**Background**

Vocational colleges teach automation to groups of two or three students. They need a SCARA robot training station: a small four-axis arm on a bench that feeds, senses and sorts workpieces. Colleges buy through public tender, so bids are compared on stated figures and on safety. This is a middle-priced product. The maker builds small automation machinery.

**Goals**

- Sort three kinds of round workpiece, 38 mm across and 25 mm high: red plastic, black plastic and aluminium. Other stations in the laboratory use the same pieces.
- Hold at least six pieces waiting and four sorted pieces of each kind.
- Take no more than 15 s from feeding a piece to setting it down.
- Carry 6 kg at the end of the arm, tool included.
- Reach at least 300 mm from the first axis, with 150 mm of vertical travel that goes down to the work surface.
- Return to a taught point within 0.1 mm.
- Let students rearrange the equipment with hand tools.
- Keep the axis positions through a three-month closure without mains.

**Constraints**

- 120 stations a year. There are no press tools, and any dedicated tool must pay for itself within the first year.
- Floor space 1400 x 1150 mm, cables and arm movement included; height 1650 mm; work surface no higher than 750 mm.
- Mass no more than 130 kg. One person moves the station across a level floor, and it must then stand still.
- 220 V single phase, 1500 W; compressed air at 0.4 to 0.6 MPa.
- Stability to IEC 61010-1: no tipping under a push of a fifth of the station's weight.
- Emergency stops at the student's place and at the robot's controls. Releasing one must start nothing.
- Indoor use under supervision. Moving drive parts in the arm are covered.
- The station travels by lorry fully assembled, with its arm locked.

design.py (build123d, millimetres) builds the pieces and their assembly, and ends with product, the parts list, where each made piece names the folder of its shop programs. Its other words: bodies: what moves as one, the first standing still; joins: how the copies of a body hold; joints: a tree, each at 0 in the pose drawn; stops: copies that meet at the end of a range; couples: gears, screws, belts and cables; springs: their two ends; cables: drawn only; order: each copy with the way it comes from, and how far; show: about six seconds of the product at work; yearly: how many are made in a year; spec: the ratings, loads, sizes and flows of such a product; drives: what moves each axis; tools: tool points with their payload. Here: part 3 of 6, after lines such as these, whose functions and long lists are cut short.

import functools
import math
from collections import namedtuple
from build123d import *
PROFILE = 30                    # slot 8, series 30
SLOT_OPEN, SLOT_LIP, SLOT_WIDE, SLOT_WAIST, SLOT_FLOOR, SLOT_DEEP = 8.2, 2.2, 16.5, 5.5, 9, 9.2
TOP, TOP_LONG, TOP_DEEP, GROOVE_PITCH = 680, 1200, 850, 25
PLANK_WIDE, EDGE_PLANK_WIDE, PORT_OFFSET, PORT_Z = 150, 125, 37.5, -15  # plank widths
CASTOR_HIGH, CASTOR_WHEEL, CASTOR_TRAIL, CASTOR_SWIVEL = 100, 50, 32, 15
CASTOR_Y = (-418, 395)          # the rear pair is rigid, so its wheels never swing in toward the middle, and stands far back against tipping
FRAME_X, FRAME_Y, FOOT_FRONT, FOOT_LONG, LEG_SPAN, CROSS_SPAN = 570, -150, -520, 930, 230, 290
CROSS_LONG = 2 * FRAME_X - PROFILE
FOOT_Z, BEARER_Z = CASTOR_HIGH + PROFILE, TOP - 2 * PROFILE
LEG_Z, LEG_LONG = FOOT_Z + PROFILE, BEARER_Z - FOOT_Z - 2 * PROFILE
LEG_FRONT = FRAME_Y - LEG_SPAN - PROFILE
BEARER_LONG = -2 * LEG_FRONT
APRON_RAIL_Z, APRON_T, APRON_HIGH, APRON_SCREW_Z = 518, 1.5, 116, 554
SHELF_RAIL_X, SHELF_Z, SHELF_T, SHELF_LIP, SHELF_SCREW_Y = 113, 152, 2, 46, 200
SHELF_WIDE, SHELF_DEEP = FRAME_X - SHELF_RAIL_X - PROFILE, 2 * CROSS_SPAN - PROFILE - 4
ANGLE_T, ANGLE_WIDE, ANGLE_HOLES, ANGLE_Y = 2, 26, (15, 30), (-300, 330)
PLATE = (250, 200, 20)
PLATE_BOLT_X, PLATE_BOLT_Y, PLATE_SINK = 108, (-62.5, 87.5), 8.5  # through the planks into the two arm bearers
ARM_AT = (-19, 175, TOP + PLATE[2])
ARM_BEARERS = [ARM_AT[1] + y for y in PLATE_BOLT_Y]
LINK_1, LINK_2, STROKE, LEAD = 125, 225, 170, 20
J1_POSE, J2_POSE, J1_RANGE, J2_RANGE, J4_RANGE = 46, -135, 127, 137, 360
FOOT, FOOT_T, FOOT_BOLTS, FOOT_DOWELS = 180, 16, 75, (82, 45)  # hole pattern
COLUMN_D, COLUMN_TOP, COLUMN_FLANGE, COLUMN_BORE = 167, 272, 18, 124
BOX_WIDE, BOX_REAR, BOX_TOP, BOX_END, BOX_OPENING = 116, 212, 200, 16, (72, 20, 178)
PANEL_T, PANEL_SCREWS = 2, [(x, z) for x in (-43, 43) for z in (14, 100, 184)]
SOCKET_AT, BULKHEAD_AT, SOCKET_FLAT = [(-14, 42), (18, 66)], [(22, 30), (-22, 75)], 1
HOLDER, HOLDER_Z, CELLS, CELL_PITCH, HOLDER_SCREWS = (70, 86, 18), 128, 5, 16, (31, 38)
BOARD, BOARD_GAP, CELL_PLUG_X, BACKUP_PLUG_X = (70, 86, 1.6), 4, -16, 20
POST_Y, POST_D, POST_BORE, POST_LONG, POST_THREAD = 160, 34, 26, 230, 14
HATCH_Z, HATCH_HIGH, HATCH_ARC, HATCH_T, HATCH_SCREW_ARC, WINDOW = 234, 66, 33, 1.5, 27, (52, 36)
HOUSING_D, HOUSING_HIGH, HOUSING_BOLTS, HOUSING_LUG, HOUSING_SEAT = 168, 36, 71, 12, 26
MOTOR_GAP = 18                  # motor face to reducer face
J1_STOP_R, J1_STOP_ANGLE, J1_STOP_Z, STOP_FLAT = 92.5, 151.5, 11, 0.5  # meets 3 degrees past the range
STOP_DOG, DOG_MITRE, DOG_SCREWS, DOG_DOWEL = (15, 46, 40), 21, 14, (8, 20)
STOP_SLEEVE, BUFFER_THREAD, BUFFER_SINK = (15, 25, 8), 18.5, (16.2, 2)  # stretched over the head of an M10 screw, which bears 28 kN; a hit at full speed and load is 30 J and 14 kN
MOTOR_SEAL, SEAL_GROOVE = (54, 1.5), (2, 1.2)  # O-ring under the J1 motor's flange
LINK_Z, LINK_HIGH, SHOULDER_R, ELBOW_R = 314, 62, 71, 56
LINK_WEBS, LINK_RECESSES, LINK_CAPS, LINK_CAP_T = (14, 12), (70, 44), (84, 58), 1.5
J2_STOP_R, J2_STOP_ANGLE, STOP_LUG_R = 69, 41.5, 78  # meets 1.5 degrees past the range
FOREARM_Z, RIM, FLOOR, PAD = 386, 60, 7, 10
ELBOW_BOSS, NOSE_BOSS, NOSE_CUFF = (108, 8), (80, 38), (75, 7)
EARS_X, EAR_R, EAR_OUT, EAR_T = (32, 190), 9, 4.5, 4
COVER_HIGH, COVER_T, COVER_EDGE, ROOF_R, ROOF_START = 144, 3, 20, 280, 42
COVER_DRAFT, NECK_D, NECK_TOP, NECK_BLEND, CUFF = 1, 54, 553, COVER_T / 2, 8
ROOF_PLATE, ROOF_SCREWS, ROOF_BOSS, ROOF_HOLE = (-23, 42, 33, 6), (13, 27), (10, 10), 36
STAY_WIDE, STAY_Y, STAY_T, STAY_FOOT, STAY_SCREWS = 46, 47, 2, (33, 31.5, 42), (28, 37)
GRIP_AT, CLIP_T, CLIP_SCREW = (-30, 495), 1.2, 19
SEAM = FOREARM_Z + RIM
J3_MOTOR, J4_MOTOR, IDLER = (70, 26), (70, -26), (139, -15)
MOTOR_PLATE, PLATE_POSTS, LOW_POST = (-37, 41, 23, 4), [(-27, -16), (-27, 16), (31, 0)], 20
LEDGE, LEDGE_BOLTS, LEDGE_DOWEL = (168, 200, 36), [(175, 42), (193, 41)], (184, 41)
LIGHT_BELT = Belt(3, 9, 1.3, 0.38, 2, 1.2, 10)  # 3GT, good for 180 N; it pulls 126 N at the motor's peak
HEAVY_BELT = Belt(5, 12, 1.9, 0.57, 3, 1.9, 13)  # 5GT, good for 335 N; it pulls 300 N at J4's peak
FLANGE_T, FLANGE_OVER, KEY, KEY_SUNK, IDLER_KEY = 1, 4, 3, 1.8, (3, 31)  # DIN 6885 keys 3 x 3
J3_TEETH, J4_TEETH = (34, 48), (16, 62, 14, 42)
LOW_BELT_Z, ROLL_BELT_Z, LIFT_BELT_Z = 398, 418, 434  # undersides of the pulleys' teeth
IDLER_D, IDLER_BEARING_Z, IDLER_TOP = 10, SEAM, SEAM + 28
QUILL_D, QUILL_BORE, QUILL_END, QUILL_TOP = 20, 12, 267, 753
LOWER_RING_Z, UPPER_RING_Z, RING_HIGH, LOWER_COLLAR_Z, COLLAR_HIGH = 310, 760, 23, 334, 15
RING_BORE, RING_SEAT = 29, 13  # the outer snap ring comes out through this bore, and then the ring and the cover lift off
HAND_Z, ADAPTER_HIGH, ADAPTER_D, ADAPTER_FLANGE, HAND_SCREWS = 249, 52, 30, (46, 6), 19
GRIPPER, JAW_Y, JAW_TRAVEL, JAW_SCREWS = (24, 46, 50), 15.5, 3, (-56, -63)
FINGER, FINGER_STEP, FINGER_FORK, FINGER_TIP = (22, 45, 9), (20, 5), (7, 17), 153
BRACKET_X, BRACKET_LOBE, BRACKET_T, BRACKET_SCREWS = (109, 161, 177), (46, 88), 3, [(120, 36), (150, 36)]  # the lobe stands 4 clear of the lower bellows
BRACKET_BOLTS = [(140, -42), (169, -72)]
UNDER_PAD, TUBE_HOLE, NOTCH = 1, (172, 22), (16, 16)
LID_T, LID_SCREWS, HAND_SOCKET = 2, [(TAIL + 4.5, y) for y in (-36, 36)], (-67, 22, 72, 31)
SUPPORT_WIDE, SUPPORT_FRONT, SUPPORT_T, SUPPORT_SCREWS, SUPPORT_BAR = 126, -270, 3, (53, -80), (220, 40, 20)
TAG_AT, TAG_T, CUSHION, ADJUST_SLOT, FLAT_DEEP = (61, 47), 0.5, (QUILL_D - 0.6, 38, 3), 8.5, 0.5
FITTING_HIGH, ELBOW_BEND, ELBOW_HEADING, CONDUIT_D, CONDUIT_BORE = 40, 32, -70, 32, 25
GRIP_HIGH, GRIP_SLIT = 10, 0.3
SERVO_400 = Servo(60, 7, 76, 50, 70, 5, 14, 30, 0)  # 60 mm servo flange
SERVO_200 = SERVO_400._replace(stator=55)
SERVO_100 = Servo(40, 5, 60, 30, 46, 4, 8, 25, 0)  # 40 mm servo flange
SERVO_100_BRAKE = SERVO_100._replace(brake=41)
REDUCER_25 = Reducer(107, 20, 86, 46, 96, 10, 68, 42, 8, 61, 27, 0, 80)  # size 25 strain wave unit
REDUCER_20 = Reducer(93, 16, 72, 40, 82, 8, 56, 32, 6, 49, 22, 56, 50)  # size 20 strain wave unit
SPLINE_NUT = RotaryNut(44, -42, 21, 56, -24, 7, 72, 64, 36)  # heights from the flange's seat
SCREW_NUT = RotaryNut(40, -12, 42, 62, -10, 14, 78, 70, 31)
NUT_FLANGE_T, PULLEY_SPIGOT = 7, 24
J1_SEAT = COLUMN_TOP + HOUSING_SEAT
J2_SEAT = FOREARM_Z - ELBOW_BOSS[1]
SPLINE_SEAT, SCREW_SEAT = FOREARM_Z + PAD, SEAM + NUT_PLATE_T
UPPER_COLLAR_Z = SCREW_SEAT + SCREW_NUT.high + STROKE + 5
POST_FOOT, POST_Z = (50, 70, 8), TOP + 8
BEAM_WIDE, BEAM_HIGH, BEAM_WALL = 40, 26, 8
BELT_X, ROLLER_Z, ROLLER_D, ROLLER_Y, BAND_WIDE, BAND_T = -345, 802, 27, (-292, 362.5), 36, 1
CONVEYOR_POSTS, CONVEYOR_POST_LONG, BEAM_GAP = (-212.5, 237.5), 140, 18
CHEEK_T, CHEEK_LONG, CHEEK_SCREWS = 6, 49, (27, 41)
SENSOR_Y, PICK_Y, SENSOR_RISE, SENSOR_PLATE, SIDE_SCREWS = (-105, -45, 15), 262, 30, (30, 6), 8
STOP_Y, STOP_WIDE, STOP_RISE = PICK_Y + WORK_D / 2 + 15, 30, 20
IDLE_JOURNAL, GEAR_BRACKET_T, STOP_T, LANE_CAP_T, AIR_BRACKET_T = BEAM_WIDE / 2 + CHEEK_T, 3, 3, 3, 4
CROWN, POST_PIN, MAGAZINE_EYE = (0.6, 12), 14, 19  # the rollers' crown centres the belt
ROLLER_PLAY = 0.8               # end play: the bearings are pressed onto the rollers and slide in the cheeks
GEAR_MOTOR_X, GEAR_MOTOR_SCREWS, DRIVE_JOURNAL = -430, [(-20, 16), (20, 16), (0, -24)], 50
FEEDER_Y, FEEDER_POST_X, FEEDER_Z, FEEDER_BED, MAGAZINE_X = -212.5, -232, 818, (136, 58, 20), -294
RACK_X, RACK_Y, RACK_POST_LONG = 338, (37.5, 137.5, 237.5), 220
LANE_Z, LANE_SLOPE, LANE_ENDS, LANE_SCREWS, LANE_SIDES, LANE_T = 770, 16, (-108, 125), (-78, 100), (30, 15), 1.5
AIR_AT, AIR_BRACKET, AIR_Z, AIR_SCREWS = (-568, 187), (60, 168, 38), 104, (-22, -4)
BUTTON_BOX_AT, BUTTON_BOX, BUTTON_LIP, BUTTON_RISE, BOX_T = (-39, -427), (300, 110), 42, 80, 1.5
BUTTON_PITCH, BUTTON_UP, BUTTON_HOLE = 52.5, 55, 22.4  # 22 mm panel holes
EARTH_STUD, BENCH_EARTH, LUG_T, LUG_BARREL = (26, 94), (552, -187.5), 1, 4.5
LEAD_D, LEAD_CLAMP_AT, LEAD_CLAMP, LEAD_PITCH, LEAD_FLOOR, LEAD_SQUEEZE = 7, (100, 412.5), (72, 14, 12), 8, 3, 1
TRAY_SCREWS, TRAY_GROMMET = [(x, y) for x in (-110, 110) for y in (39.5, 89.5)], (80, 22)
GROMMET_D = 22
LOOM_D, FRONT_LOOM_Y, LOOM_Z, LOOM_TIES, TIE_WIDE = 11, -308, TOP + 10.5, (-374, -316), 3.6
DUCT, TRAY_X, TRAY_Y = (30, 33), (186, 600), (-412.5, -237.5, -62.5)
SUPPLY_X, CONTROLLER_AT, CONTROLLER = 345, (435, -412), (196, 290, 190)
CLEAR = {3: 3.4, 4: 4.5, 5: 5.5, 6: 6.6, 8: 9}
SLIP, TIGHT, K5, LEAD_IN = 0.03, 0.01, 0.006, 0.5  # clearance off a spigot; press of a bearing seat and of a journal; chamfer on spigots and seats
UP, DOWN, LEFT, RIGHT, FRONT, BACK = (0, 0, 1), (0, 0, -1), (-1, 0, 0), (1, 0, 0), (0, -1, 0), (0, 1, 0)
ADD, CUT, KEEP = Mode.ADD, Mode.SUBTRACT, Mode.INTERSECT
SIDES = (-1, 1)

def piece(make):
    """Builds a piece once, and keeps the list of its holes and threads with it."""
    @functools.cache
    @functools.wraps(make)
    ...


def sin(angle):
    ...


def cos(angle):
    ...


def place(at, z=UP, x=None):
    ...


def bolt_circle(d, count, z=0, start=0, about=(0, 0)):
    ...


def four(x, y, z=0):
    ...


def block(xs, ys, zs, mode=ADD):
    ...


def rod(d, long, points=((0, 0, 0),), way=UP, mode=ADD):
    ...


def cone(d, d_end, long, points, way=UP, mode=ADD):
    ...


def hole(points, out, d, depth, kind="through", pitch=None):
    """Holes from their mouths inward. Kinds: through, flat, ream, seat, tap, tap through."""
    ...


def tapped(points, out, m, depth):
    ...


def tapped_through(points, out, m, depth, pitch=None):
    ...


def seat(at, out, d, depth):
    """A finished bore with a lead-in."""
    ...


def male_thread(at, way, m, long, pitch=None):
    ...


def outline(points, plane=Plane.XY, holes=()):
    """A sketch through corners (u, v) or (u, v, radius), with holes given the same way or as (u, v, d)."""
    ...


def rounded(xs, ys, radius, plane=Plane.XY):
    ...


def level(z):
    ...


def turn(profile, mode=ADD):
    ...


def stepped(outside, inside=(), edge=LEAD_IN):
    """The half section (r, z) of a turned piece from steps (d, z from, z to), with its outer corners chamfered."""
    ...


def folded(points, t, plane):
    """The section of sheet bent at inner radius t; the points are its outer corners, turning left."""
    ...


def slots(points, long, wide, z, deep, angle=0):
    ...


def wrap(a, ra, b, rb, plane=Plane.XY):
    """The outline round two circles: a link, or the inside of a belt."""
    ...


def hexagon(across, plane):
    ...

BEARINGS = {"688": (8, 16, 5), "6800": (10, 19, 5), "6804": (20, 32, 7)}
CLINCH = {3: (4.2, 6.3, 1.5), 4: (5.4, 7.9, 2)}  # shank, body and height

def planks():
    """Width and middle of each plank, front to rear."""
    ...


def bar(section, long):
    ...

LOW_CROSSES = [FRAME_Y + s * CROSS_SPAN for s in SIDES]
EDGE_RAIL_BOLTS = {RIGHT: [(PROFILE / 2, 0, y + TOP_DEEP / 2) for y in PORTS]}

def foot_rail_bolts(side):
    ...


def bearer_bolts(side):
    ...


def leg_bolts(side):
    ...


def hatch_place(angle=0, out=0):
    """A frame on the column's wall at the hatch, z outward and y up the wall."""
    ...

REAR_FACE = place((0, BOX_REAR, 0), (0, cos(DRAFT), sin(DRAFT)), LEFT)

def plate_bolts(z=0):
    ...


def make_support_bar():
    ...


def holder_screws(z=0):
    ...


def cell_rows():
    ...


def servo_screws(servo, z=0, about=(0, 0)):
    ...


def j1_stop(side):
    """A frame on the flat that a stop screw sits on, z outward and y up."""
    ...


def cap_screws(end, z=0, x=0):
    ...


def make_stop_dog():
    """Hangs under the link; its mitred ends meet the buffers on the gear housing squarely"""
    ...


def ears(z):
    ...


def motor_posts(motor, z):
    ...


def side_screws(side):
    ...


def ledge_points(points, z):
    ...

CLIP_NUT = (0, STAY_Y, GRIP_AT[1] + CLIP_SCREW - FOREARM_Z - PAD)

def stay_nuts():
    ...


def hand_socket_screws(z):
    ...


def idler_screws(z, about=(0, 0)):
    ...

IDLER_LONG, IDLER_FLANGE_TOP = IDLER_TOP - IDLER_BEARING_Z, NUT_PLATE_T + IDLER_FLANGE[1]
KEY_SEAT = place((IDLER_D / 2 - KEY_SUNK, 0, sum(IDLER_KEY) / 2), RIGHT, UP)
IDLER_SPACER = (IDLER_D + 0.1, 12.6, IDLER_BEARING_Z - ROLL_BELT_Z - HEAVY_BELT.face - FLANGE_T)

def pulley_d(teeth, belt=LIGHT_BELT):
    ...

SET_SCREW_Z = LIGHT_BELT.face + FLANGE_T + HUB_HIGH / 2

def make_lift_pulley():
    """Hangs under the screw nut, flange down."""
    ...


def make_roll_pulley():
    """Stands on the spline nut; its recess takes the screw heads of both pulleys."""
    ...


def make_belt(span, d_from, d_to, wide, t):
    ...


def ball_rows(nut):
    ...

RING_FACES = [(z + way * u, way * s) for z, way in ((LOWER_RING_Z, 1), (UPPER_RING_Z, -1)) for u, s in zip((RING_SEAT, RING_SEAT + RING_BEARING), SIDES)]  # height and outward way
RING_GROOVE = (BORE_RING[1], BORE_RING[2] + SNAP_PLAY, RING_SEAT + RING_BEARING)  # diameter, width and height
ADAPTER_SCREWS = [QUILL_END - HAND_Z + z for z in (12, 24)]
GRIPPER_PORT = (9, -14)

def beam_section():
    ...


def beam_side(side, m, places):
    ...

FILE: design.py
@piece
def make_cheek():
    with BuildPart() as cheek:
        h = BEAM_HIGH / 2
        extrude(outline([(-h, -h, 10), (CHEEK_LONG, -h, 2), (CHEEK_LONG, h, 2), (-h, h, 10)]), -CHEEK_T)
        seat((0, 0, 0), UP, *BEARINGS["688"][1:])  # H7
        hole([(0, 0, 0)], UP, 13, CHEEK_T)
        slots([(x, 0) for x in CHEEK_SCREWS], ADJUST_SLOT, CLEAR[5], 0, CHEEK_T)
    return cheek.part


def roller_profile(journal):
    w, face, end_d = (BEAM_WIDE - ROLLER_PLAY) / 2, BEAM_WIDE / 2 - 1, ROLLER_D - CROWN[0]
    profile = stepped([(8 + K5, -IDLE_JOURNAL, -w), (10.4, -w, -face), (end_d, -face, face), (10.4, face, w), (8 + K5, w, IDLE_JOURNAL)] + [(8, IDLE_JOURNAL + 1, journal)] * (journal > IDLE_JOURNAL))
    middle = next(k for k, (_, z) in enumerate(profile) if z > 0)
    return profile[:middle] + [(ROLLER_D / 2, s * CROWN[1] / 2) for s in SIDES] + profile[middle:]


COUPLING_SCREWS, JOURNAL_FLAT = (6, 27), 15


@piece
def make_drive_roller():
    with BuildPart() as roller:
        turn(roller_profile(DRIVE_JOURNAL))
        block((4 - FLAT_DEEP, 5), (-4, 4), (DRIVE_JOURNAL - JOURNAL_FLAT, DRIVE_JOURNAL), CUT)
    return roller.part


@piece
def make_coupling():
    with BuildPart() as coupling:
        turn(stepped([(25, 0, 12), (22, 12, 21), (25, 21, 33)], [(8, 0, 33)]))
        tapped_through([(12.5, 0, z) for z in COUPLING_SCREWS], RIGHT, 4, 9.5)
    return coupling.part


WORM_AXIS = (-32, -26)


@piece
def make_conveyor_gearbox():
    with BuildPart() as gearbox:
        turn(stepped([(56, -44, -36), (64, -36, 0)], edge=2))
        rod(34, 70, [(-38, *WORM_AXIS)], RIGHT)
        rod(8.06, 30, way=DOWN, mode=CUT)
        rod(44, 10.1, [(0, 0, -11.95)], DOWN, CUT)
        tapped([(*p, 0) for p in GEAR_MOTOR_SCREWS], UP, 5, 8)
    return gearbox.part


@piece
def make_conveyor_shaft():
    with BuildPart() as shaft:
        turn(stepped([(8, -29, -22), (43, -22, -12), (8, -12, 33)]))
        block((4 - FLAT_DEEP, 5), (-4, 4), (33 - JOURNAL_FLAT, 33), CUT)
    return shaft.part


@piece
def make_gear_motor_bracket():
    rise = ROLLER_Z - TOP
    with BuildPart() as bracket:
        extrude(folded([(0, 30), (0, -rise), (32, -rise)], GEAR_BRACKET_T, Plane.XZ), 35, both=True)
        rod(14, GEAR_BRACKET_T, way=RIGHT, mode=CUT)
        rod(CLEAR[5], GEAR_BRACKET_T, [(0, *p) for p in GEAR_MOTOR_SCREWS], RIGHT, CUT)
        rod(CLEAR[6] + 0.4, GEAR_BRACKET_T, [(20, s * GROOVE_PITCH, -rise) for s in SIDES], UP, CUT)
    return bracket.part


BARREL_NUT = {12: 17, 18: 24}


@piece
def make_sensor_plate(m, rise):
    (w, t), top = SENSOR_PLATE, rise + m * 5 / 6
    with BuildPart() as plate:
        extrude(outline([(-w / 2, -10, 2), (w / 2, -10, 2), (w / 2, top, 10), (-w / 2, top, 10)]), t)
        hole([(s * SIDE_SCREWS, 0, t) for s in SIDES], UP, CLEAR[5], t)
        tapped_through([(0, rise, t)], UP, m, t)
    return plate.part


@piece
def make_sensor(long, m=18):
    """A threaded barrel with its lock nut; it looks along -z."""
    with BuildPart() as sensor:
        male_thread((0, 0, SENSOR_PLATE[1]), DOWN, m, SENSOR_PLATE[1])
        extrude(hexagon(BARREL_NUT[m], level(SENSOR_PLATE[1])), 4)
        turn(stepped([(m, SENSOR_PLATE[1], long - 10), (m / 2 + 1, long - 10, long)]))
    return sensor.part


@piece
def make_end_stop():
    with BuildPart() as stop:
        extrude(folded([(STOP_T, -10), (STOP_T, STOP_RISE), (-35, STOP_RISE)], STOP_T, Plane.XZ), STOP_WIDE / 2, both=True)
        rod(CLEAR[5], STOP_T, [(0, s * SIDE_SCREWS, 0) for s in SIDES], RIGHT, CUT)
    return stop.part


LANE_CAP_SCREWS = [(s * (BEAM_WIDE - BEAM_WALL) / 2, 0) for s in SIDES]


@piece
def make_lane_beam():
    """Coated with PTFE, or the aluminium workpiece would not slide at this slope"""
    long = LANE_ENDS[1] - LANE_ENDS[0]
    with BuildPart() as beam:
        bar(beam_section(), long)
        hole([(BEAM_WIDE / 2, 0, -LANE_ENDS[0])], RIGHT, CLEAR[6], BEAM_WIDE)
        for s in SIDES:
            beam_side(s, 5, [u - LANE_ENDS[0] for u in LANE_SCREWS])
        for z, out in ((0, DOWN), (long, UP)):
            tapped([(*p, z) for p in LANE_CAP_SCREWS], out, 3, 9)
    return beam.part


@piece
def make_lane_side():
    (a, b), low = LANE_ENDS, -BEAM_HIGH / 2
    with BuildPart() as side:
        extrude(outline([(a, low, 1.5), (b, low, 1.5), (b, LANE_SIDES[1], 1.5), (a, LANE_SIDES[0], 3)], holes=[(0, 0, CLEAR[6]), *((u, 0, CLEAR[5]) for u in LANE_SCREWS)]), LANE_T)
    return side.part


@piece
def make_lane_cap():
    w = BEAM_WIDE / 2 + LANE_T
    with BuildPart() as cap:
        extrude(rounded((-w, w), (-BEAM_HIGH / 2, 25), 2), LANE_CAP_T)
        rod(CLEAR[3], LANE_CAP_T, [(*p, 0) for p in LANE_CAP_SCREWS], mode=CUT)
    return cap.part


# ---------------------------------------------------------------- air
AIR_FOOT_SCREWS = [(s * 18, 162.5 - AIR_AT[1]) for s in SIDES]
REGULATOR = (sum(AIR_SCREWS) / 2, -20 - AIR_BRACKET_T)


@piece
def make_air_bracket():
    w, high, foot = AIR_BRACKET
    with BuildPart() as bracket:
        extrude(folded([(-foot, 0), (0, 0), (0, high)], AIR_BRACKET_T, Plane.YZ), w / 2, both=True)
        rod(CLEAR[6], AIR_BRACKET_T, [(*p, 0) for p in AIR_FOOT_SCREWS], mode=CUT)
        rod(CLEAR[4], AIR_BRACKET_T, [(x, 0, AIR_Z) for x in AIR_SCREWS], FRONT, CUT)
    return bracket.part


@piece
def make_regulator():
    with BuildPart() as regulator:
        extrude(rounded((-20, 20), (-20, 20), 4, level(-18)), 38)
        turn(stepped([(26, 20, 32), (30, 32, 52), (26, 52, 64)], edge=2))
        rod(12, 22, [(-20, 0, 4)], LEFT)
        rod(14, 26, [(-35, 0, -3)])  # the inlet elbow
        rod(8.1, 14, [(-35, 0, 23)], DOWN, CUT)
        rod(12, 4, [(0, -20, 0)], FRONT)
        rod(43, 14, [(0, -24, 0)], FRONT)
        rod(37, 2, [(0, -36, 0)], FRONT, CUT)
        tapped([(x - REGULATOR[0], 20, 0) for x in AIR_SCREWS], BACK, 4, 8)
    return regulator.part


@piece
def make_gauge_dial():
    with BuildPart() as dial:
        rod(37, 1)
        for angle in range(-45, 226, 45):
            slots([(15 * cos(angle), 15 * sin(angle))], 4, 0.8, 1, 0.3, angle)
        extrude(outline([(-1, -4), (1, -4), (0.3, 13), (-0.3, 13)], level(1).rotated((0, 0, -50))), 0.5)
    return dial.part


@piece
def make_lubricator():
    with BuildPart() as body:
        extrude(rounded((0, 40), (-20, 19), 4, level(-18)), 36)
        rod(20, 16, [(20, 0, 18)])
        rod(12, 14, [(40, 0, 0)], RIGHT)
        rod(6.1, 10, [(54, 0, 0)], LEFT, CUT)
    return body.part


BOWL = ((0, -62), (5, -62), (5, -54), (12, -50), (15, -40), (15, 0), (13, 0), (13, -40), (10, -48), (0, -50))


@piece
def make_manifold():
    with BuildPart() as manifold:
        extrude(rounded((-39, 39), (-50, 50), 2), 8)
        block((-30, 30), (-26, 26), (8, 22))
        rod(CLEAR[6], 8, [(0, s * 1.5 * GROOVE_PITCH, 0) for s in SIDES], mode=CUT)
        rod(12, 10, [(14, 26, 15)], BACK)
        rod(6.1, 10, [(14, 36, 15)], FRONT, CUT)
    return manifold.part


@piece
def make_valve(tube):
    with BuildPart() as valve:
        extrude(rounded((-20, 30), (-9, 9), 2), 24)
        for x in (-4, 16):
            rod(11, 10, [(x, 0, 24)])
            rod(tube + 0.1, 10, [(x, 0, 24)], mode=CUT)
    return valve.part


# ---------------------------------------------------------------- controls
def button_places():
    slope = place((0, 0, BUTTON_LIP), (0, -1, 1), RIGHT)
    return [slope * Pos(BUTTON_PITCH * (k - 2), BUTTON_UP, 0) for k in range(5)]


BOX_HIGH = BUTTON_LIP + BUTTON_RISE
BOX_SCREWS = [(s * 100, BOX_HIGH - 15) for s in SIDES]


@piece
def make_button_panel():
    w, d = BUTTON_BOX
    with BuildPart() as panel:
        extrude(folded([(d, BOX_HIGH - 22), (d, BOX_HIGH), (BUTTON_RISE, BOX_HIGH), (0, BUTTON_LIP), (0, 0.5)], BOX_T, Plane.YZ), w / 2, both=True)
        rod(BUTTON_HOLE, 3, [tuple(at.position) for at in button_places()], (0, 1, -1), CUT)
        rod(CLEAR[3] + 0.4, BOX_T, [(x, d, z) for x, z in BOX_SCREWS], FRONT, CUT)
        rod(4, BOX_T, [(*EARTH_STUD, BOX_HIGH)], DOWN, CUT)
    return panel.part


@piece
def make_button_tray():
    (w, d), t, gap = BUTTON_BOX, BOX_T, BOX_T + 0.3
    with BuildPart() as tray:
        extrude(folded([(-w / 2, BOX_HIGH), (-w / 2, 0), (w / 2, 0), (w / 2, BOX_HIGH)], t, Plane.XZ), -d)
        end = [(gap, -1), (d - 6, -1), (d - 6, BOX_HIGH - gap), (BUTTON_RISE + 1, BOX_HIGH - gap), (gap, BUTTON_LIP - 1)]
        extrude(outline(end, Plane.YZ), w, both=True, mode=KEEP)
        extrude(folded([(d - 8, 0), (d - t, 0), (d - t, BOX_HIGH - 4)], t, Plane.YZ), w / 2 - 4, both=True)
        rod(CLEAR[6], t, [(*p, 0) for p in TRAY_SCREWS], mode=CUT)
        rod(GROMMET_D, w, [(-w / 2, *TRAY_GROMMET)], RIGHT, CUT)
        rod(CLINCH[3][0], t, [(x, d - t, z) for x, z in BOX_SCREWS], FRONT, CUT)
    return tray.part


@piece
def make_button():
    with BuildPart() as button:
        turn(stepped([(20, -45, -14), (22, -14, 0), (29, 0, 9)]))
        male_thread((0, 0, 0), DOWN, 22, 14)
        rod(23, 5, [(0, 0, 4)], mode=CUT)
    return button.part


BUTTON_CAP = ((0, 0), (11.5, 0), (11.5, 5.5), (10.5, 6.5), (0, 7))
MUSHROOM = ((0, 0), (11.5, 0), (11.5, 11), (20, 12), (20, 17), (16, 21), (8, 23), (0, 23.5))


@piece
def make_legend_plate():
    with BuildPart() as plate:
        extrude(outline([(-15, -15, 14), (15, -15, 14), (15, 34, 2), (-15, 34, 2)], holes=[(0, 0, 22.2)]), 1.5)
        block((-13, 13), (19, 31), (0.7, 1.5), CUT)
    return plate.part


@piece
def make_box(w, d, high, corner=1):
    with BuildPart() as box:
        extrude(rounded((-w / 2, w / 2), (-d / 2, d / 2), corner), high)
    return box.part


def duct_holes(long):
    count = int((long - 16) // 13)
    return [13 * (k - count / 2) for k in range(count + 1)]


@piece
def make_duct(long, tees=()):
    w, high = DUCT
    with BuildPart() as duct:
        with BuildSketch(Plane.XZ):
            with Locations((0, high / 2)):
                Rectangle(long, high)
            with Locations(*((x, 15) for x in duct_holes(long))):
                SlotOverall(11, 6, rotation=90, mode=CUT)
        extrude(amount=w / 2, both=True)
        block((-long, long), (1.5 - w / 2, w / 2 - 1.5), (1.5, high), CUT)
        for x in tees:
            block((x + 1.5 - w / 2, x + w / 2 - 1.5), (0, w), (1.5, high), CUT)
        rod(CLEAR[6], 1.5, [(s * 100, 0, 0) for s in SIDES], mode=CUT)
    return duct.part


@piece
def make_duct_lid(long):
    w = DUCT[0] / 2
    half = [(w, 2), (w, 0), (w - 1.5, 0), (w - 1.5, -4), (w - 3, -4), (w - 3, 0.5)]
    with BuildPart() as lid:
        extrude(outline(half + [(-u, v) for u, v in half[::-1]], Plane.YZ), long / 2, both=True)
    return lid.part


def rail_screws(xs):
    return [xs[0] + 8, xs[1] - 8]


@piece
def make_device_rail(xs):
    """EN 60715 top hat rail, 35 x 7.5."""
    half = [(13.5, 0), (13.5, 6.5), (17.5, 6.5), (17.5, 7.5), (12.5, 7.5), (12.5, 1)]
    with BuildPart() as rail:
        extrude(outline(half + [(-u, v) for u, v in half[::-1]], Plane.YZ), xs[1] - xs[0])
        rod(CLEAR[6], 1, [(x - xs[0], 0, 0) for x in rail_screws(xs)], mode=CUT)
    return rail.part


def terminal_places(wide, poles):
    return [wide * ((k + 0.5) / poles - 0.5) for k in range(poles)]


@piece
def make_device(wide, deep, high, shoulder, crown, poles):
    """A unit that clips on the 35 mm rail, with a row of screw terminals on each shoulder."""
    half = [(17.5, 6.5), (16.8, 6.5), (17.9, 4.8), (deep / 2, 4.8), (deep / 2, shoulder), (crown / 2, shoulder), (crown / 2, high)]
    with BuildPart() as device:
        extrude(outline([(17.5, 7.5)] + half + [(-u, v) for u, v in half[::-1]] + [(-17.5, 7.5)], Plane.YZ), wide / 2, both=True)
        for s in SIDES:
            rod(5, 3, [(x, s * (deep + crown) / 4, shoulder) for x in terminal_places(wide, poles)], DOWN, CUT)
            rod(4, 6, [(x, s * deep / 2, shoulder - 10) for x in terminal_places(wide, poles)], (0, -s, 0), CUT)
    return device.part


BREAKER, CONTACTOR, SMALL_BREAKER = (36, 80, 74, 52, 45, 2), (40, 82, 78, 58, 48, 4), (18, 80, 74, 52, 45, 2)
PLC, TERMINALS, RELAY_SOCKET = (152, 90, 82, 70, 66, 16), (42, 44, 44, 38, 14, 7), (26, 74, 32, 26, 32, 4)
DEVICE_X = {"Main breaker": 267, "Contactor": 307, "Control breaker": 338, "PLC": 425, "Terminal block": 524}
SAFETY_RELAY, LINK_TERMINALS = (45, 74, 72, 50, 50, 8), (36, 44, 44, 38, 14, 6)
RELAY_X = {"Relay socket": 474, "Safety relay": 510, "Link terminals": 551}


@piece
def make_power_supply():
    with BuildPart() as supply:
        block((-100, 100), (-49, 49), (0, 38))
        block((-122, 112), (-49, 49), (0, 2))
        block((-114, -100), (-46, -9), (2, 18))
        block((-114, -100), (9, 46), (2, 18))
        rod(5, 3, [(-107, s * y, 18) for y in (15, 27, 39) for s in SIDES], DOWN, CUT)
        rod(CLEAR[6], 2, [(-113, 0, 0), (106, 0, 0)], mode=CUT)
        with BuildSketch(level(38)) as vents:
            with HexLocations(4, 26, 10):
                RegularPolygon(3, 6)
        extrude(vents.sketch, -4, mode=CUT)
    return supply.part


CONTROLLER_SOCKETS = [(x, CONTROLLER[1], 50) for x in (-70, -30, 30, 70)]


@piece
def make_controller_case():
    w, d, high = CONTROLLER
    with BuildPart() as case:
        extrude(rounded((-w / 2, w / 2), (0, d), 2, level(4)), high)
        rod(20, 4, [(x, y + d / 2, 0) for x, y, _ in four(w / 2 - 18, d / 2 - 18)])
        extrude(outline([(-w / 2, 6), (-w / 2, d - 60), (-w / 2 - 30, d - 60), (-w / 2 - 30, 22)], level(44)), 144)
        for k in range(10):
            block((-w / 2 - 24, -w / 2 - 8), (110 + 11 * k, 115 + 11 * k), (184, 188), CUT)
        for k in range(6):
            block((-20 + 7 * k, -16 + 7 * k), (0, 3), (12, 40), CUT)
        for y in (8, d - 8):  # the seams of the lid
            block((-w / 2, w / 2), (y - 0.5, y + 0.5), (high + 3, high + 4), CUT)
        block((-w / 2, w / 2), (0, 1), (43, 44), CUT)
        rod(6, 2, [(x, 0, 26) for x in (-37, 33)], FRONT)
        rod(6, 2, [(-w / 2 - 30, y, z) for y in (36, d - 74) for z in (56, 176)], LEFT)
        rod(24, 16, CONTROLLER_SOCKETS, BACK)
    return case.part


@piece
def make_controller_panel():
    w = CONTROLLER[0] / 2
    with BuildPart() as panel:
        extrude(rounded((-w, w), (46, CONTROLLER[2] + 2), 3), 3)
        extrude(rounded((68, 94), (12, 47), 2), 3)
        block((74, 88), (18, 40), (3, 8))
        block((-76, -20), (142, 162), (2, 3), CUT)
        rod(24, 9, [(-61, 117, 3)])
        block((-64, -58), (106, 128), (12, 20))
        rod(8, 2, [(x, y + 115, 3) for x, y, _ in four(w - 8, 63)])
    return panel.part


@piece
def make_mains_plug():
    """Three flat pins, for 250 V 10 A"""
    with BuildPart() as plug:
        extrude(rounded((-17, 17), (0, 30), 6), 26)
        cone(16, 10, 24, [(0, 15, 26)])
        for x, y in ((-7, 10), (7, 10), (0, 21)):
            block((x - 0.75, x + 0.75), (y - 3.2, y + 3.2), (-18, 0))
    return plug.part


@piece
def make_earth_lug(m):
    """A toothed ring that bites through paint or anodising; its barrel points along x"""
    with BuildPart() as lug:
        extrude(wrap((0, 0), m, (m + 4, 0), 2.5), LUG_T)
        rod(LUG_BARREL, 7, [(m + 3, 0, LUG_BARREL / 2)], RIGHT)
        rod(2.6, 7, [(m + 3, 0, LUG_BARREL / 2)], RIGHT, CUT)
        rod(m + 0.3, LUG_T, mode=CUT)
    return lug.part


LEAD_CLAMP_SCREWS = [(s * (LEAD_CLAMP[0] / 2 - 10), 0, 0) for s in SIDES]


@piece
def make_lead_clamp():
    """The saddle; its ways are lower than the leads are thick."""
    w, d, high = LEAD_CLAMP
    with BuildPart() as clamp:
        extrude(rounded((-w / 2, w / 2), (-d / 2, d / 2), 3), high - LEAD_FLOOR)
        with BuildSketch(Plane.XZ) as ways:
            with GridLocations(LEAD_PITCH, 0, 3, 1):
                SlotOverall(2 * (LEAD_D - LEAD_SQUEEZE), LEAD_D, rotation=90)
        extrude(ways.sketch, d, both=True, mode=CUT)
        rod(CLEAR[6], high, LEAD_CLAMP_SCREWS, mode=CUT)
    return clamp.part


@piece
def make_lead_clamp_floor():
    w, d, _ = LEAD_CLAMP
    with BuildPart() as floor:
        extrude(rounded((-w / 2, w / 2), (-d / 2, d / 2), 3), LEAD_FLOOR)
        rod(CLEAR[6], LEAD_FLOOR, LEAD_CLAMP_SCREWS, mode=CUT)
    return floor.part


@piece
def make_tie_mount():
    with BuildPart() as mount:
        extrude(rounded((-10, 10), (-10, 10), 2), 1.5)
        block((-5, 5), (-5, 5), (1.5, 4))
        block((-2, 2), (-5, 5), (1.5, 3), CUT)
    return mount.part


@piece
def make_cable_tie():
    with BuildPart() as tie:
        rod(LOOM_D + 1.6, TIE_WIDE)
        block((LOOM_D / 2, LOOM_D / 2 + 5), (-2.5, 2.5), (0, TIE_WIDE))
        rod(LOOM_D - 0.6, TIE_WIDE, mode=CUT)  # drawn tight
    return tie.part


# ---------------------------------------------------------------- where the copies stand
AT, SCREWS = {}, {}
FLIP = Rot(180, 0, 0)
BASE = Pos(ARM_AT)
ARM_1 = BASE * Rot(0, 0, J1_POSE - 90)
ARM_2 = ARM_1 * Pos(LINK_1, 0, 0) * Rot(0, 0, J2_POSE)
QUILL = ARM_2 * Pos(LINK_2, 0, 0)


def up(z):
    return Pos(0, 0, z)


def on(frame, points, out=UP):
    return [frame * place(p, out) for p in points]


def screws(name, size, places):
    AT[name], SCREWS[name] = places, size


def heads(frame, part, d):
    """The places of screws at those holes of a piece that have this diameter."""
    return [frame * place(h.at, h.out) for h in part.holes if h.d == d]


def sunk_heads(name, bolts, *faces):
    return [p * up(-SLOT_DEEP) for at in AT[name] for out, points in bolts.items() if out in faces for p in on(at, points, out)]


def to_groove(name, size, points, grip):
    """Screws through a foot of this thickness into slot nuts in the top's grooves."""
    screws(name, size, [Pos(x, y, TOP + grip) for x, y, *_ in points])
    AT["Groove nut"] = AT.get("Groove nut", []) + [Pos(x, y, TOP) for x, y, *_ in points]


def spot(frame, *point):
    return tuple(round(v, 2) for v in (frame * Pos(*point)).position)


# bench
AT["Left foot rail"], AT["Right foot rail"] = ([place((s * FRAME_X, FOOT_FRONT, FOOT_Z), BACK, RIGHT)] for s in SIDES)
LEG = lambda sx, sy: Pos(sx * FRAME_X, FRAME_Y + sy * LEG_SPAN, LEG_Z) * Rot(0, 0, 90 + 90 * sy)
AT["Leg"], AT["Mirrored leg"] = [LEG(1, -1), LEG(-1, 1)], [LEG(-1, -1), LEG(1, 1)]
AT["Left bearer"], AT["Right bearer"] = ([place((s * FRAME_X, LEG_FRONT, BEARER_Z), BACK, RIGHT)] for s in SIDES)
ACROSS = lambda y, z, long=CROSS_LONG: place((-long / 2, y, z), RIGHT, BACK)
AT["Cross rail"] = [ACROSS(y, FOOT_Z) for y in LOW_CROSSES] + [ACROSS(y, BEARER_Z) for y in ARM_BEARERS]
AT["Apron rail"] = [ACROSS(FRAME_Y + s * (LEG_SPAN + PROFILE / 2), APRON_RAIL_Z) for s in SIDES]
AT["Shelf rail"] = [place((SHELF_RAIL_X, LOW_CROSSES[0] + PROFILE / 2, FOOT_Z), BACK, RIGHT)]
BOLTED = {"Left foot rail": foot_rail_bolts(-1), "Right foot rail": foot_rail_bolts(1), "Left bearer": bearer_bolts(-1), "Right bearer": bearer_bolts(1), "Leg": leg_bolts(1), "Mirrored leg": leg_bolts(-1)}
screws("Leg bolt", "ISO4762 M8x70", [p for name, bolts in BOLTED.items() for p in sunk_heads(name, bolts, FRONT, BACK)])
screws("Rail bolt", "ISO4762 M8x40", [p for name, bolts in BOLTED.items() for p in sunk_heads(name, bolts, LEFT, RIGHT)])
AT["Castor fork"] = [Pos(s * FRAME_X, CASTOR_Y[0], 0) * Rot(0, 0, -s * CASTOR_SWIVEL) for s in SIDES]
AT["Rigid castor fork"] = [Pos(s * FRAME_X, CASTOR_Y[1], 0) for s in SIDES]
AT["Castor nut"] = [place((s * FRAME_X, y, CASTOR_HIGH), DOWN, BACK) for y in CASTOR_Y for s in SIDES]
AT["Castor wheel"] = [at * place((0, CASTOR_TRAIL, CASTOR_WHEEL / 2), RIGHT) for at in AT["Castor fork"]]
AT["Rigid castor wheel"] = [at * place((0, 0, CASTOR_WHEEL / 2), RIGHT) for at in AT["Rigid castor fork"]]
AT["Wide end cap"] = [AT[n][0] * end for n in ("Left foot rail", "Right foot rail") for end in (FLIP, up(FOOT_LONG))] + [AT[n][0] * up(BEARER_LONG) for n in ("Left bearer", "Right bearer")]
PLANKS = [ACROSS(y, TOP, TOP_LONG) for _, y in planks()]
AT["Top plank"], AT["Arm plank"], AT["Edge plank"] = PLANKS[1:3], PLANKS[3:5], PLANKS[::5]
AT["Edge rail"] = [place((s * (TOP_LONG + PROFILE) / 2, -s * TOP_DEEP / 2, TOP + PORT_Z), (0, s, 0), (s, 0, 0)) for s in SIDES]
screws("Plank screw", "ISO4762 M6x35", sunk_heads("Edge rail", EDGE_RAIL_BOLTS, RIGHT))
AT["End cap"] = [at * end for at in AT["Edge rail"] for end in (FLIP, up(TOP_DEEP))]
LEG_STRIP = APRON_RAIL_Z + PROFILE / 2 - LEG_Z
AT["Edge strip"] = [place((s * (TOP_LONG + PROFILE) / 2, -TOP_DEEP / 2, TOP), BACK, LEFT) for s in SIDES]
AT["Leg strip"] = [place((s * FRAME_X, LEG_FRONT, LEG_Z), UP, LEFT) for s in SIDES]
AT["Rail strip"] = [place((-CROSS_LONG / 2, LEG_FRONT, APRON_RAIL_Z), RIGHT, UP)]
AT["Apron"] = [place((0, LEG_FRONT, APRON_RAIL_Z + PROFILE / 2), FRONT, RIGHT)]
screws("Apron screw", "ISO7380 M6x10", [place((s * FRAME_X, LEG_FRONT - APRON_T, APRON_SCREW_Z), FRONT) for s in SIDES])

AT["Shelf"] = [Pos((SHELF_RAIL_X + FRAME_X) / 2, FRAME_Y, SHELF_Z)]
SHELF_FIXINGS = [AT["Shelf"][0] * place((s * SHELF_WIDE / 2, y * SHELF_SCREW_Y, FOOT_Z - PROFILE / 2 - SHELF_Z), (-s, 0, 0), BACK) for s in SIDES for y in SIDES]
screws("Shelf screw", "ISO7380 M6x10", [at * up(SHELF_T) for at in SHELF_FIXINGS])
TOP_ANGLES = [place((s * (FRAME_X + PROFILE / 2), y, TOP - PROFILE), DOWN, (s, 0, 0)) for s in SIDES for y in ANGLE_Y]
RAIL_ANGLES = [place((SHELF_RAIL_X - PROFILE / 2, y - s * PROFILE / 2, FOOT_Z + s * PROFILE / 2), LEFT, (0, -s, 0)) for s, y in zip(SIDES, LOW_CROSSES)]
AT["Angle bracket"] = RAIL_ANGLES + TOP_ANGLES
ANGLE_FIXINGS = [at * p for ats, ways in ((RAIL_ANGLES, (UP, RIGHT)), (TOP_ANGLES, (BACK, BACK))) for at in ats
                 for p in (place((0, 0, ANGLE_HOLES[0]), RIGHT, ways[0]), place((ANGLE_HOLES[1], 0, 0), UP, ways[1]))]
screws("Angle screw", "ISO7380 M6x10", [at * up(ANGLE_T) for at in ANGLE_FIXINGS])
AT["Frame nut"] = ANGLE_FIXINGS + SHELF_FIXINGS + [place((s * FRAME_X, LEG_FRONT, APRON_SCREW_Z), FRONT, UP) for s in SIDES]

# base
AT["Mounting plate"] = AT["Base"] = [BASE]
screws("Plate screw", "ISO4762 M8x50", on(BASE, plate_bolts(-PLATE_SINK)))
AT["Bearer nut"] = [BASE * Pos(p) for p in plate_bolts(-PLATE[2] - PROFILE)]
AT["Base dowel"] = on(BASE, [(s * FOOT_DOWELS[0], FOOT_DOWELS[1], -9) for s in SIDES])
screws("Base bolt", "ISO4762 M8x30", on(BASE, four(FOOT_BOLTS, FOOT_BOLTS, FOOT_T)))
AT["Support plate"] = [BASE * up(FOOT_T)]
AT["Support bar"] = [BASE * Pos(0, SUPPORT_FRONT + SUPPORT_T, -PLATE[2])]
screws("Support screw", "ISO4762 M6x16", on(BASE, [(s * SUPPORT_SCREWS[0], SUPPORT_SCREWS[1], FOOT_T + SUPPORT_T) for s in SIDES]))
screws("Support bar screw", "ISO7380 M6x12", [at * up(SUPPORT_T) for at in heads(AT["Support bar"][0], make_support_bar(), 6)])
AT["Hatch"] = [BASE * hatch_place(out=0.25)]
screws("Hatch screw", "ISO7380 M4x8", [BASE * hatch_place(s * HATCH_SCREW_ARC, HATCH_T + 0.26) for s in SIDES])
PANEL = BASE * REAR_FACE
AT["Rear panel"] = [PANEL]
screws("Panel screw", "ISO7380 M4x8", on(PANEL, [(*p, PANEL_T) for p in PANEL_SCREWS]))
AT["Power socket"], AT["Panel socket"], AT["Air union"] = ([PANEL * Pos(*p, PANEL_T) for p in points] for points in (SOCKET_AT[:1], SOCKET_AT[1:], BULKHEAD_AT))
AT["Power socket nut"], AT["Socket nut"], AT["Union nut"] = ([at * up(-PANEL_T) * FLIP for at in AT[name]] for name in ("Power socket", "Panel socket", "Air union"))
AT["Power plug"], AT["Cable plug"] = ([AT[name][0] * up(3)] for name in ("Power socket", "Panel socket"))
HOLDER_AT = PANEL * Pos(0, HOLDER_Z, 0) * FLIP
AT["Battery holder"], AT["Battery board"] = [HOLDER_AT], [HOLDER_AT * up(HOLDER[2] + BOARD_GAP)]
AT["Encoder cell"] = on(HOLDER_AT, [(-25.15, y, 7.3) for y in cell_rows()], RIGHT)
AT["Holder screw"] = on(PANEL, holder_screws(PANEL_T))
AT["Board screw"] = on(AT["Battery board"][0], four(*HOLDER_SCREWS, BOARD[2]))
AT["Conduit post"] = [BASE * Pos(0, POST_Y, BOX_TOP + 3)]
AT["Post fitting"] = [AT["Conduit post"][0] * up(POST_LONG)]
HOUSING = BASE * up(COLUMN_TOP)
AT["Gear housing"] = [HOUSING]
AT["Housing dowel"] = on(HOUSING, bolt_circle(2 * HOUSING_BOLTS, 1, -8, 45))
screws("Housing bolt", "ISO4762 M6x25", on(HOUSING, bolt_circle(2 * HOUSING_BOLTS, 4, HOUSING_LUG)))
AT["J1 motor seal"] = [HOUSING * up(HOUSING_SEAT - MOTOR_GAP + SEAL_GROOVE[1] / 2)]


def servo_at(axis, frame, servo, size):
    AT[f"{axis} stator"] = AT[f"{axis} rotor"] = [frame]
    AT[f"{axis} encoder"] = [frame * up(-servo.stator - servo.brake)]
    screws(f"{axis} motor screw", size, on(frame, servo_screws(servo, -servo.flange), DOWN))


def reducer_at(axis, frame, output, size, web, sizes):
    AT[f"{axis} circular spline"] = AT[f"{axis} cross rollers"] = [frame]
    AT[f"{axis} flexspline"] = [output]
    AT[f"{axis} wave generator"] = [AT[f"{axis} rotor"][0] * up(MOTOR_GAP)]
    AT[f"{axis} O-ring"], AT[f"{axis} shaft seal"] = [frame * up(0.8)], [frame * up(size.long - 5)]
    screws(f"{axis} cam screw", "ISO4762 M5x12", [AT[f"{axis} rotor"][0] * up(SERVO_400.reach + 3)])
    screws(f"{axis} reducer screw", sizes[0], on(frame, bolt_circle(size.circle, size.bolts, size.thick, 180 / size.bolts)))
    screws(f"{axis} output bolt", sizes[1], on(output, bolt_circle(size.out_circle, 8, size.long + web)))


servo_at("J1", BASE * up(J1_SEAT - MOTOR_GAP) * Rot(0, 0, -90), SERVO_400, "ISO4762 M5x16")  # its plugs face the hatch
reducer_at("J1", BASE * up(J1_SEAT), ARM_1 * up(J1_SEAT), REDUCER_25, LINK_WEBS[0], ("ISO4762 M5x30", "ISO4762 M8x25"))

# first link
LINK = ARM_1 * up(LINK_Z)
AT["First link"], AT["Shoulder cap"], AT["Elbow cap"] = [LINK], [LINK * up(LINK_HIGH)], [LINK * Pos(LINK_1, 0, 0) * FLIP]
screws("Cap screw", "ISO7380 M3x8", on(AT["Shoulder cap"][0], cap_screws(0, LINK_CAP_T)) + on(AT["Elbow cap"][0], cap_screws(1, LINK_CAP_T)))
AT["Stop dog"] = [LINK * Pos(J1_STOP_R, 0, -STOP_DOG[2])]
screws("Dog screw", "ISO4762 M8x55", heads(AT["Stop dog"][0], make_stop_dog(), CLEAR[8]))
AT["Dog dowel"] = [LINK * Pos(J1_STOP_R, 0, -DOG_DOWEL[1] / 2)]
AT["Stop sleeve"] = [HOUSING * j1_stop(s) for s in SIDES] + [LINK * Pos(LINK_1 - J2_STOP_R, 0, LINK_HIGH)]
screws("Buffer screw", "ISO4762 M10x16", AT["Stop sleeve"][:2] + [AT["Stop sleeve"][2] * up(-BUFFER_SINK[1])])

# forearm
FOREARM = ARM_2 * up(FOREARM_Z)
AT["Forearm frame"], AT["Forearm cover"], AT["Rear lid"] = [FOREARM], [FOREARM * up(RIM)], [FOREARM * up(RIM)]
servo_at("J2", FOREARM * up(PAD) * Rot(0, 0, 90) * FLIP, SERVO_200, "ISO4762 M5x16")
reducer_at("J2", ARM_2 * up(J2_SEAT) * FLIP, ARM_1 * Pos(LINK_1, 0, J2_SEAT) * FLIP, REDUCER_20, LINK_WEBS[1], ("ISO4762 M5x25", "ISO4762 M6x20"))
screws("Cover screw", "ISO4762 M4x12", on(FOREARM, ears(RIM + EAR_T)))
screws("Side screw", "ISO7380 M3x5", [at * up(0.06) for s in SIDES for at in on(FOREARM, side_screws(s), (0, s, 0))])
AT["Hand socket"] = [FOREARM * Pos(HAND_SOCKET[0], 0, RIM + LID_T)]
screws("Lid screw", "ISO7380 M3x8", on(FOREARM, [(*p, RIM + LID_T) for p in LID_SCREWS]))
screws("Hand socket screw", "ISO7380 M3x10", on(FOREARM, hand_socket_screws(RIM + LID_T + 3)))
AT["Hand socket nut"] = on(FOREARM, hand_socket_screws(RIM), DOWN)
AT["Transport bracket"] = [FOREARM * up(-UNDER_PAD)]
screws("Bracket screw", "ISO7380 M4x10", on(FOREARM, [(*p, -UNDER_PAD - BRACKET_T) for p in BRACKET_SCREWS], DOWN))
screws("Bracket bolt", "ISO4762 M5x10", on(AT["Transport bracket"][0], [(x, BRACKET_T / 2, z) for x, z in BRACKET_BOLTS], BACK))
AT["Bracket nut"] = [at * up(-BRACKET_T) * FLIP for at in AT["Bracket bolt"]]
AT["Floor grommet"] = [FOREARM * Pos(*TUBE_HOLE, -UNDER_PAD)]
AT["Conduit stay"], AT["Conduit plate"] = [FOREARM * up(PAD) * Rot(0, 0, angle) for angle in (0, 180)], [FOREARM * up(RIM + COVER_HIGH)]
AT["Stay nut"] = [p for at in AT["Conduit stay"] for p in on(at, stay_nuts(), DOWN)] + on(AT["Conduit stay"][1], [CLIP_NUT], BACK)
screws("Stay screw", "ISO4762 M4x10", on(FOREARM, four(*STAY_SCREWS, PAD + STAY_T)))
ROOF = AT["Conduit plate"][0] * up(ROOF_PLATE[3])
screws("Roof screw", "ISO7380 M4x25", on(ROOF, four(*ROOF_SCREWS)))
ELBOW = ROOF * Rot(0, 0, ELBOW_HEADING)
AT["Conduit swivel"], AT["Conduit elbow"] = [ROOF], [ELBOW]
AT["Grip clip"] = [ARM_2 * place((-GRIP_HIGH / 2, *GRIP_AT), RIGHT, BACK)]
screws("Clip screw", "ISO7380 M4x6", [AT["Stay nut"][-1] * up(-STAY_T - CLIP_T) * FLIP])
AT["Harness grip"] = [AT["Conduit post"][0] * Rot(ELBOW.orientation) * Rot(0, 180, 0), AT["Grip clip"][0]]
AT["Tag string"] = [place(spot(ROOF, 0, 0, TAG_AT[1]), UP, LEFT)]
AT["Tag"] = [AT["Tag string"][0] * place((TAG_AT[0] + 1.9, -TAG_T / 2, -1.5), BACK, LEFT) * Rot(0, 0, -15)]

# quill drives
J3_FACE, J4_FACE = SEAM + MOTOR_PLATE[3], FOREARM_Z + PAD + LOW_POST + MOTOR_PLATE[3]
AT["Motor plate"] = [ARM_2 * Pos(*J3_MOTOR, J3_FACE) * FLIP, ARM_2 * Pos(*J4_MOTOR, J4_FACE) * FLIP]
AT["Tall post"], AT["Short post"] = on(FOREARM, motor_posts(J3_MOTOR, PAD)), on(FOREARM, motor_posts(J4_MOTOR, PAD))
screws("Motor plate screw", "ISO4762 M4x10", on(ARM_2, motor_posts(J3_MOTOR, J3_FACE) + motor_posts(J4_MOTOR, J4_FACE)))
servo_at("J3", AT["Motor plate"][0] * Rot(0, 0, 180), SERVO_100_BRAKE, "ISO4762 M4x10")
servo_at("J4", AT["Motor plate"][1] * Rot(0, 0, 180), SERVO_100, "ISO4762 M4x10")
AT["J3 brake"] = [AT["J3 stator"][0] * up(-SERVO_100.stator)]
AT["J3 motor pulley"] = [AT["J3 stator"][0] * up(J3_FACE - LIFT_BELT_Z - LIGHT_BELT.face)]
AT["J4 motor pulley"] = [ARM_2 * Pos(*J4_MOTOR, LOW_BELT_Z) * Rot(0, 0, 180)]
IDLER_AT = ARM_2 * Pos(*IDLER, 0)
AT["Idler housing"], AT["Idler pinion"] = [IDLER_AT * up(IDLER_BEARING_Z)], [IDLER_AT * up(ROLL_BELT_Z)]
AT["Idler shaft"] = AT["Idler pulley"] = [IDLER_AT * up(LOW_BELT_Z)]
AT["Idler bearing outer"] = AT["Idler bearing inner"] = [IDLER_AT * up(z) for z in (IDLER_BEARING_Z, IDLER_TOP - BEARINGS["6800"][2])]
AT["Idler key"], AT["Idler spacer"] = [AT["Idler shaft"][0] * KEY_SEAT], [IDLER_AT * up(IDLER_BEARING_Z - IDLER_SPACER[2])]
screws("Idler screw", "ISO4762 M4x14", on(AT["Idler housing"][0], idler_screws(IDLER_FLANGE_TOP)))
screws("Pulley set screw", "ISO4026 M4x5", [AT[name][0] * place((r + 5, 0, SET_SCREW_Z), RIGHT) for name, r in (
    ("J3 motor pulley", SERVO_100.shaft / 2 - FLAT_DEEP), ("J4 motor pulley", SERVO_100.shaft / 2 - FLAT_DEEP), ("Idler pulley", IDLER_D / 2 - KEY_SUNK + KEY))])
screws("Pinion set screw", "ISO4026 M4x3", on(AT["Idler pinion"][0], [(-IDLER_D / 2 - 3, 0, HEAVY_BELT.face / 2)], LEFT))
AT["Nut housing"] = [ARM_2 * up(SEAM)]
AT["Ledge dowel"] = on(FOREARM, ledge_points([LEDGE_DOWEL], RIM - 9))
screws("Nut housing screw", "ISO4762 M5x20", on(ARM_2, ledge_points(LEDGE_BOLTS, SCREW_SEAT)))
AT["Spline nut"] = AT["Spline nut ring"] = [QUILL * up(SPLINE_SEAT)]
AT["Screw nut"] = AT["Screw nut ring"] = [QUILL * up(SCREW_SEAT)]
AT["Spline nut balls"], AT["Screw nut balls"] = on(AT["Spline nut"][0], ball_rows(SPLINE_NUT)), on(AT["Screw nut"][0], ball_rows(SCREW_NUT))
screws("Spline ring screw", "ISO4762 M4x16", on(QUILL, bolt_circle(SPLINE_NUT.circle, 6, SPLINE_SEAT + NUT_FLANGE_T)))
screws("Screw ring screw", "ISO4762 M4x16", on(QUILL, bolt_circle(SCREW_NUT.circle, 6, SCREW_SEAT + NUT_FLANGE_T, 30)))
AT["Roll pulley"], AT["Lift pulley"] = [QUILL * up(ROLL_BELT_Z - FLANGE_T)], [QUILL * up(LIFT_BELT_Z + LIGHT_BELT.face) * FLIP]
screws("Roll pulley screw", "ISO7380 M5x12", heads(AT["Roll pulley"][0], make_roll_pulley(), CLEAR[5]))
screws("Lift pulley screw", "ISO7380 M5x16", heads(AT["Lift pulley"][0], make_lift_pulley(), CLEAR[5]))
BELTS = {"Lift belt": (J3_MOTOR, (LINK_2, 0), LIFT_BELT_Z, J3_TEETH, LIGHT_BELT), "First roll belt": (J4_MOTOR, IDLER, LOW_BELT_Z, J4_TEETH[:2], LIGHT_BELT),
         "Second roll belt": (IDLER, (LINK_2, 0), ROLL_BELT_Z, J4_TEETH[2:], HEAVY_BELT)}
for name, (a, b, z, _, belt) in BELTS.items():
    AT[name] = [ARM_2 * place((*a, z + belt.face / 2), UP, Vector(b) - Vector(a))]


def make_toothed_belt(name):
    """The belt's back and cords."""
    a, b, _, teeth, belt = BELTS[name]
    return make_belt(math.dist(a, b), pulley_d(teeth[0], belt), pulley_d(teeth[1], belt), belt.wide, belt.back)


AT["Quill"] = [QUILL * up(QUILL_END)]
AT["Stroke collar"] = [QUILL * up(LOWER_COLLAR_Z), QUILL * up(UPPER_COLLAR_Z + COLLAR_HIGH + 1) * FLIP]
screws("Collar screw", "ISO4762 M5x16", [at * place((14.5, 5, 8), BACK) for at in AT["Stroke collar"]])
AT["Stroke cushion"] = [QUILL * up(LOWER_COLLAR_Z + COLLAR_HIGH), QUILL * up(UPPER_COLLAR_Z - 2)]
AT["Bellows ring"] = [QUILL * up(LOWER_RING_Z), QUILL * up(UPPER_RING_Z) * FLIP]
AT["Ring cap"] = [QUILL * up(UPPER_RING_Z)]
AT["Ring bearing outer"] = AT["Ring bearing inner"] = [at * up(RING_SEAT) for at in AT["Bellows ring"]]
AT["Bore snap ring"] = [at * up(RING_GROOVE[2]) for at in AT["Bellows ring"]]
AT["Shaft snap ring"] = [QUILL * place((0, 0, z), (0, 0, way), RIGHT) for z, way in RING_FACES]
NOSE_SHOULDER = FOREARM_Z - NOSE_BOSS[1] + NOSE_CUFF[1]
LOWER_BELLOWS, UPPER_BELLOWS = NOSE_SHOULDER - LOWER_RING_Z - CUFF, UPPER_RING_Z - NECK_TOP
AT["Lower bellows"], AT["Upper bellows"] = [QUILL * up(NOSE_SHOULDER) * FLIP], [QUILL * up(NECK_TOP - CUFF)]
AT["Lower cuff"], AT["Upper cuff"] = ([at] for at in AT["Bellows ring"])
AT["Band clamp"], AT["Nose clamp"] = [AT[name][0] * up(0.5) for name in ("Lower cuff", "Upper bellows", "Upper cuff")], [AT["Lower bellows"][0] * up(0.5)]

# hand
HAND = QUILL * up(HAND_Z)
AT["Hand adapter"] = AT["Gripper body"] = [HAND]
screws("Adapter set screw", "ISO4026 M5x6", on(HAND, [(ADAPTER_D / 2, 0, z) for z in ADAPTER_SCREWS], RIGHT))
screws("Gripper screw", "ISO4762 M4x12", on(HAND, [(0, s * HAND_SCREWS, ADAPTER_FLANGE[1]) for s in SIDES]))
AT["Gripper jaw"] = [HAND * Rot(0, 0, angle) for angle in (0, 180)]
AT["Finger"] = [at * place((0, JAW_Y + FINGER[2], FINGER_TIP - HAND_Z), FRONT, RIGHT) for at in AT["Gripper jaw"]]
screws("Finger screw", "ISO7380 M3x14", [p for at in AT["Gripper jaw"] for p in on(at, [(0, JAW_Y + FINGER[2], z) for z in JAW_SCREWS], BACK)])
AT["Hand elbow"] = [HAND * place((s * GRIPPER[0] / 2, *GRIPPER_PORT), (s, 0, 0), (0, -1, 0.3)) for s in SIDES]

# posts
CONVEYOR_POST_X = BELT_X - (BEAM_WIDE + PROFILE) / 2
AT["Feeder post"] = [Pos(FEEDER_POST_X, FEEDER_Y, POST_Z)]
AT["Conveyor post"] = [Pos(CONVEYOR_POST_X, y, POST_Z) for y in CONVEYOR_POSTS]
AT["Rack post"] = [Pos(RACK_X, y, POST_Z) for y in RACK_Y]
AT["Post foot"] = [at * up(-POST_FOOT[2]) for name in ("Feeder post", "Conveyor post", "Rack post") for at in AT[name]]
AT["Post pin"] = [at * Pos(POST_PIN, 0, 0) for at in AT["Post foot"]] + [Pos(FEEDER_POST_X + POST_PIN, FEEDER_Y, FEEDER_Z - FEEDER_BED[2] - 6)]
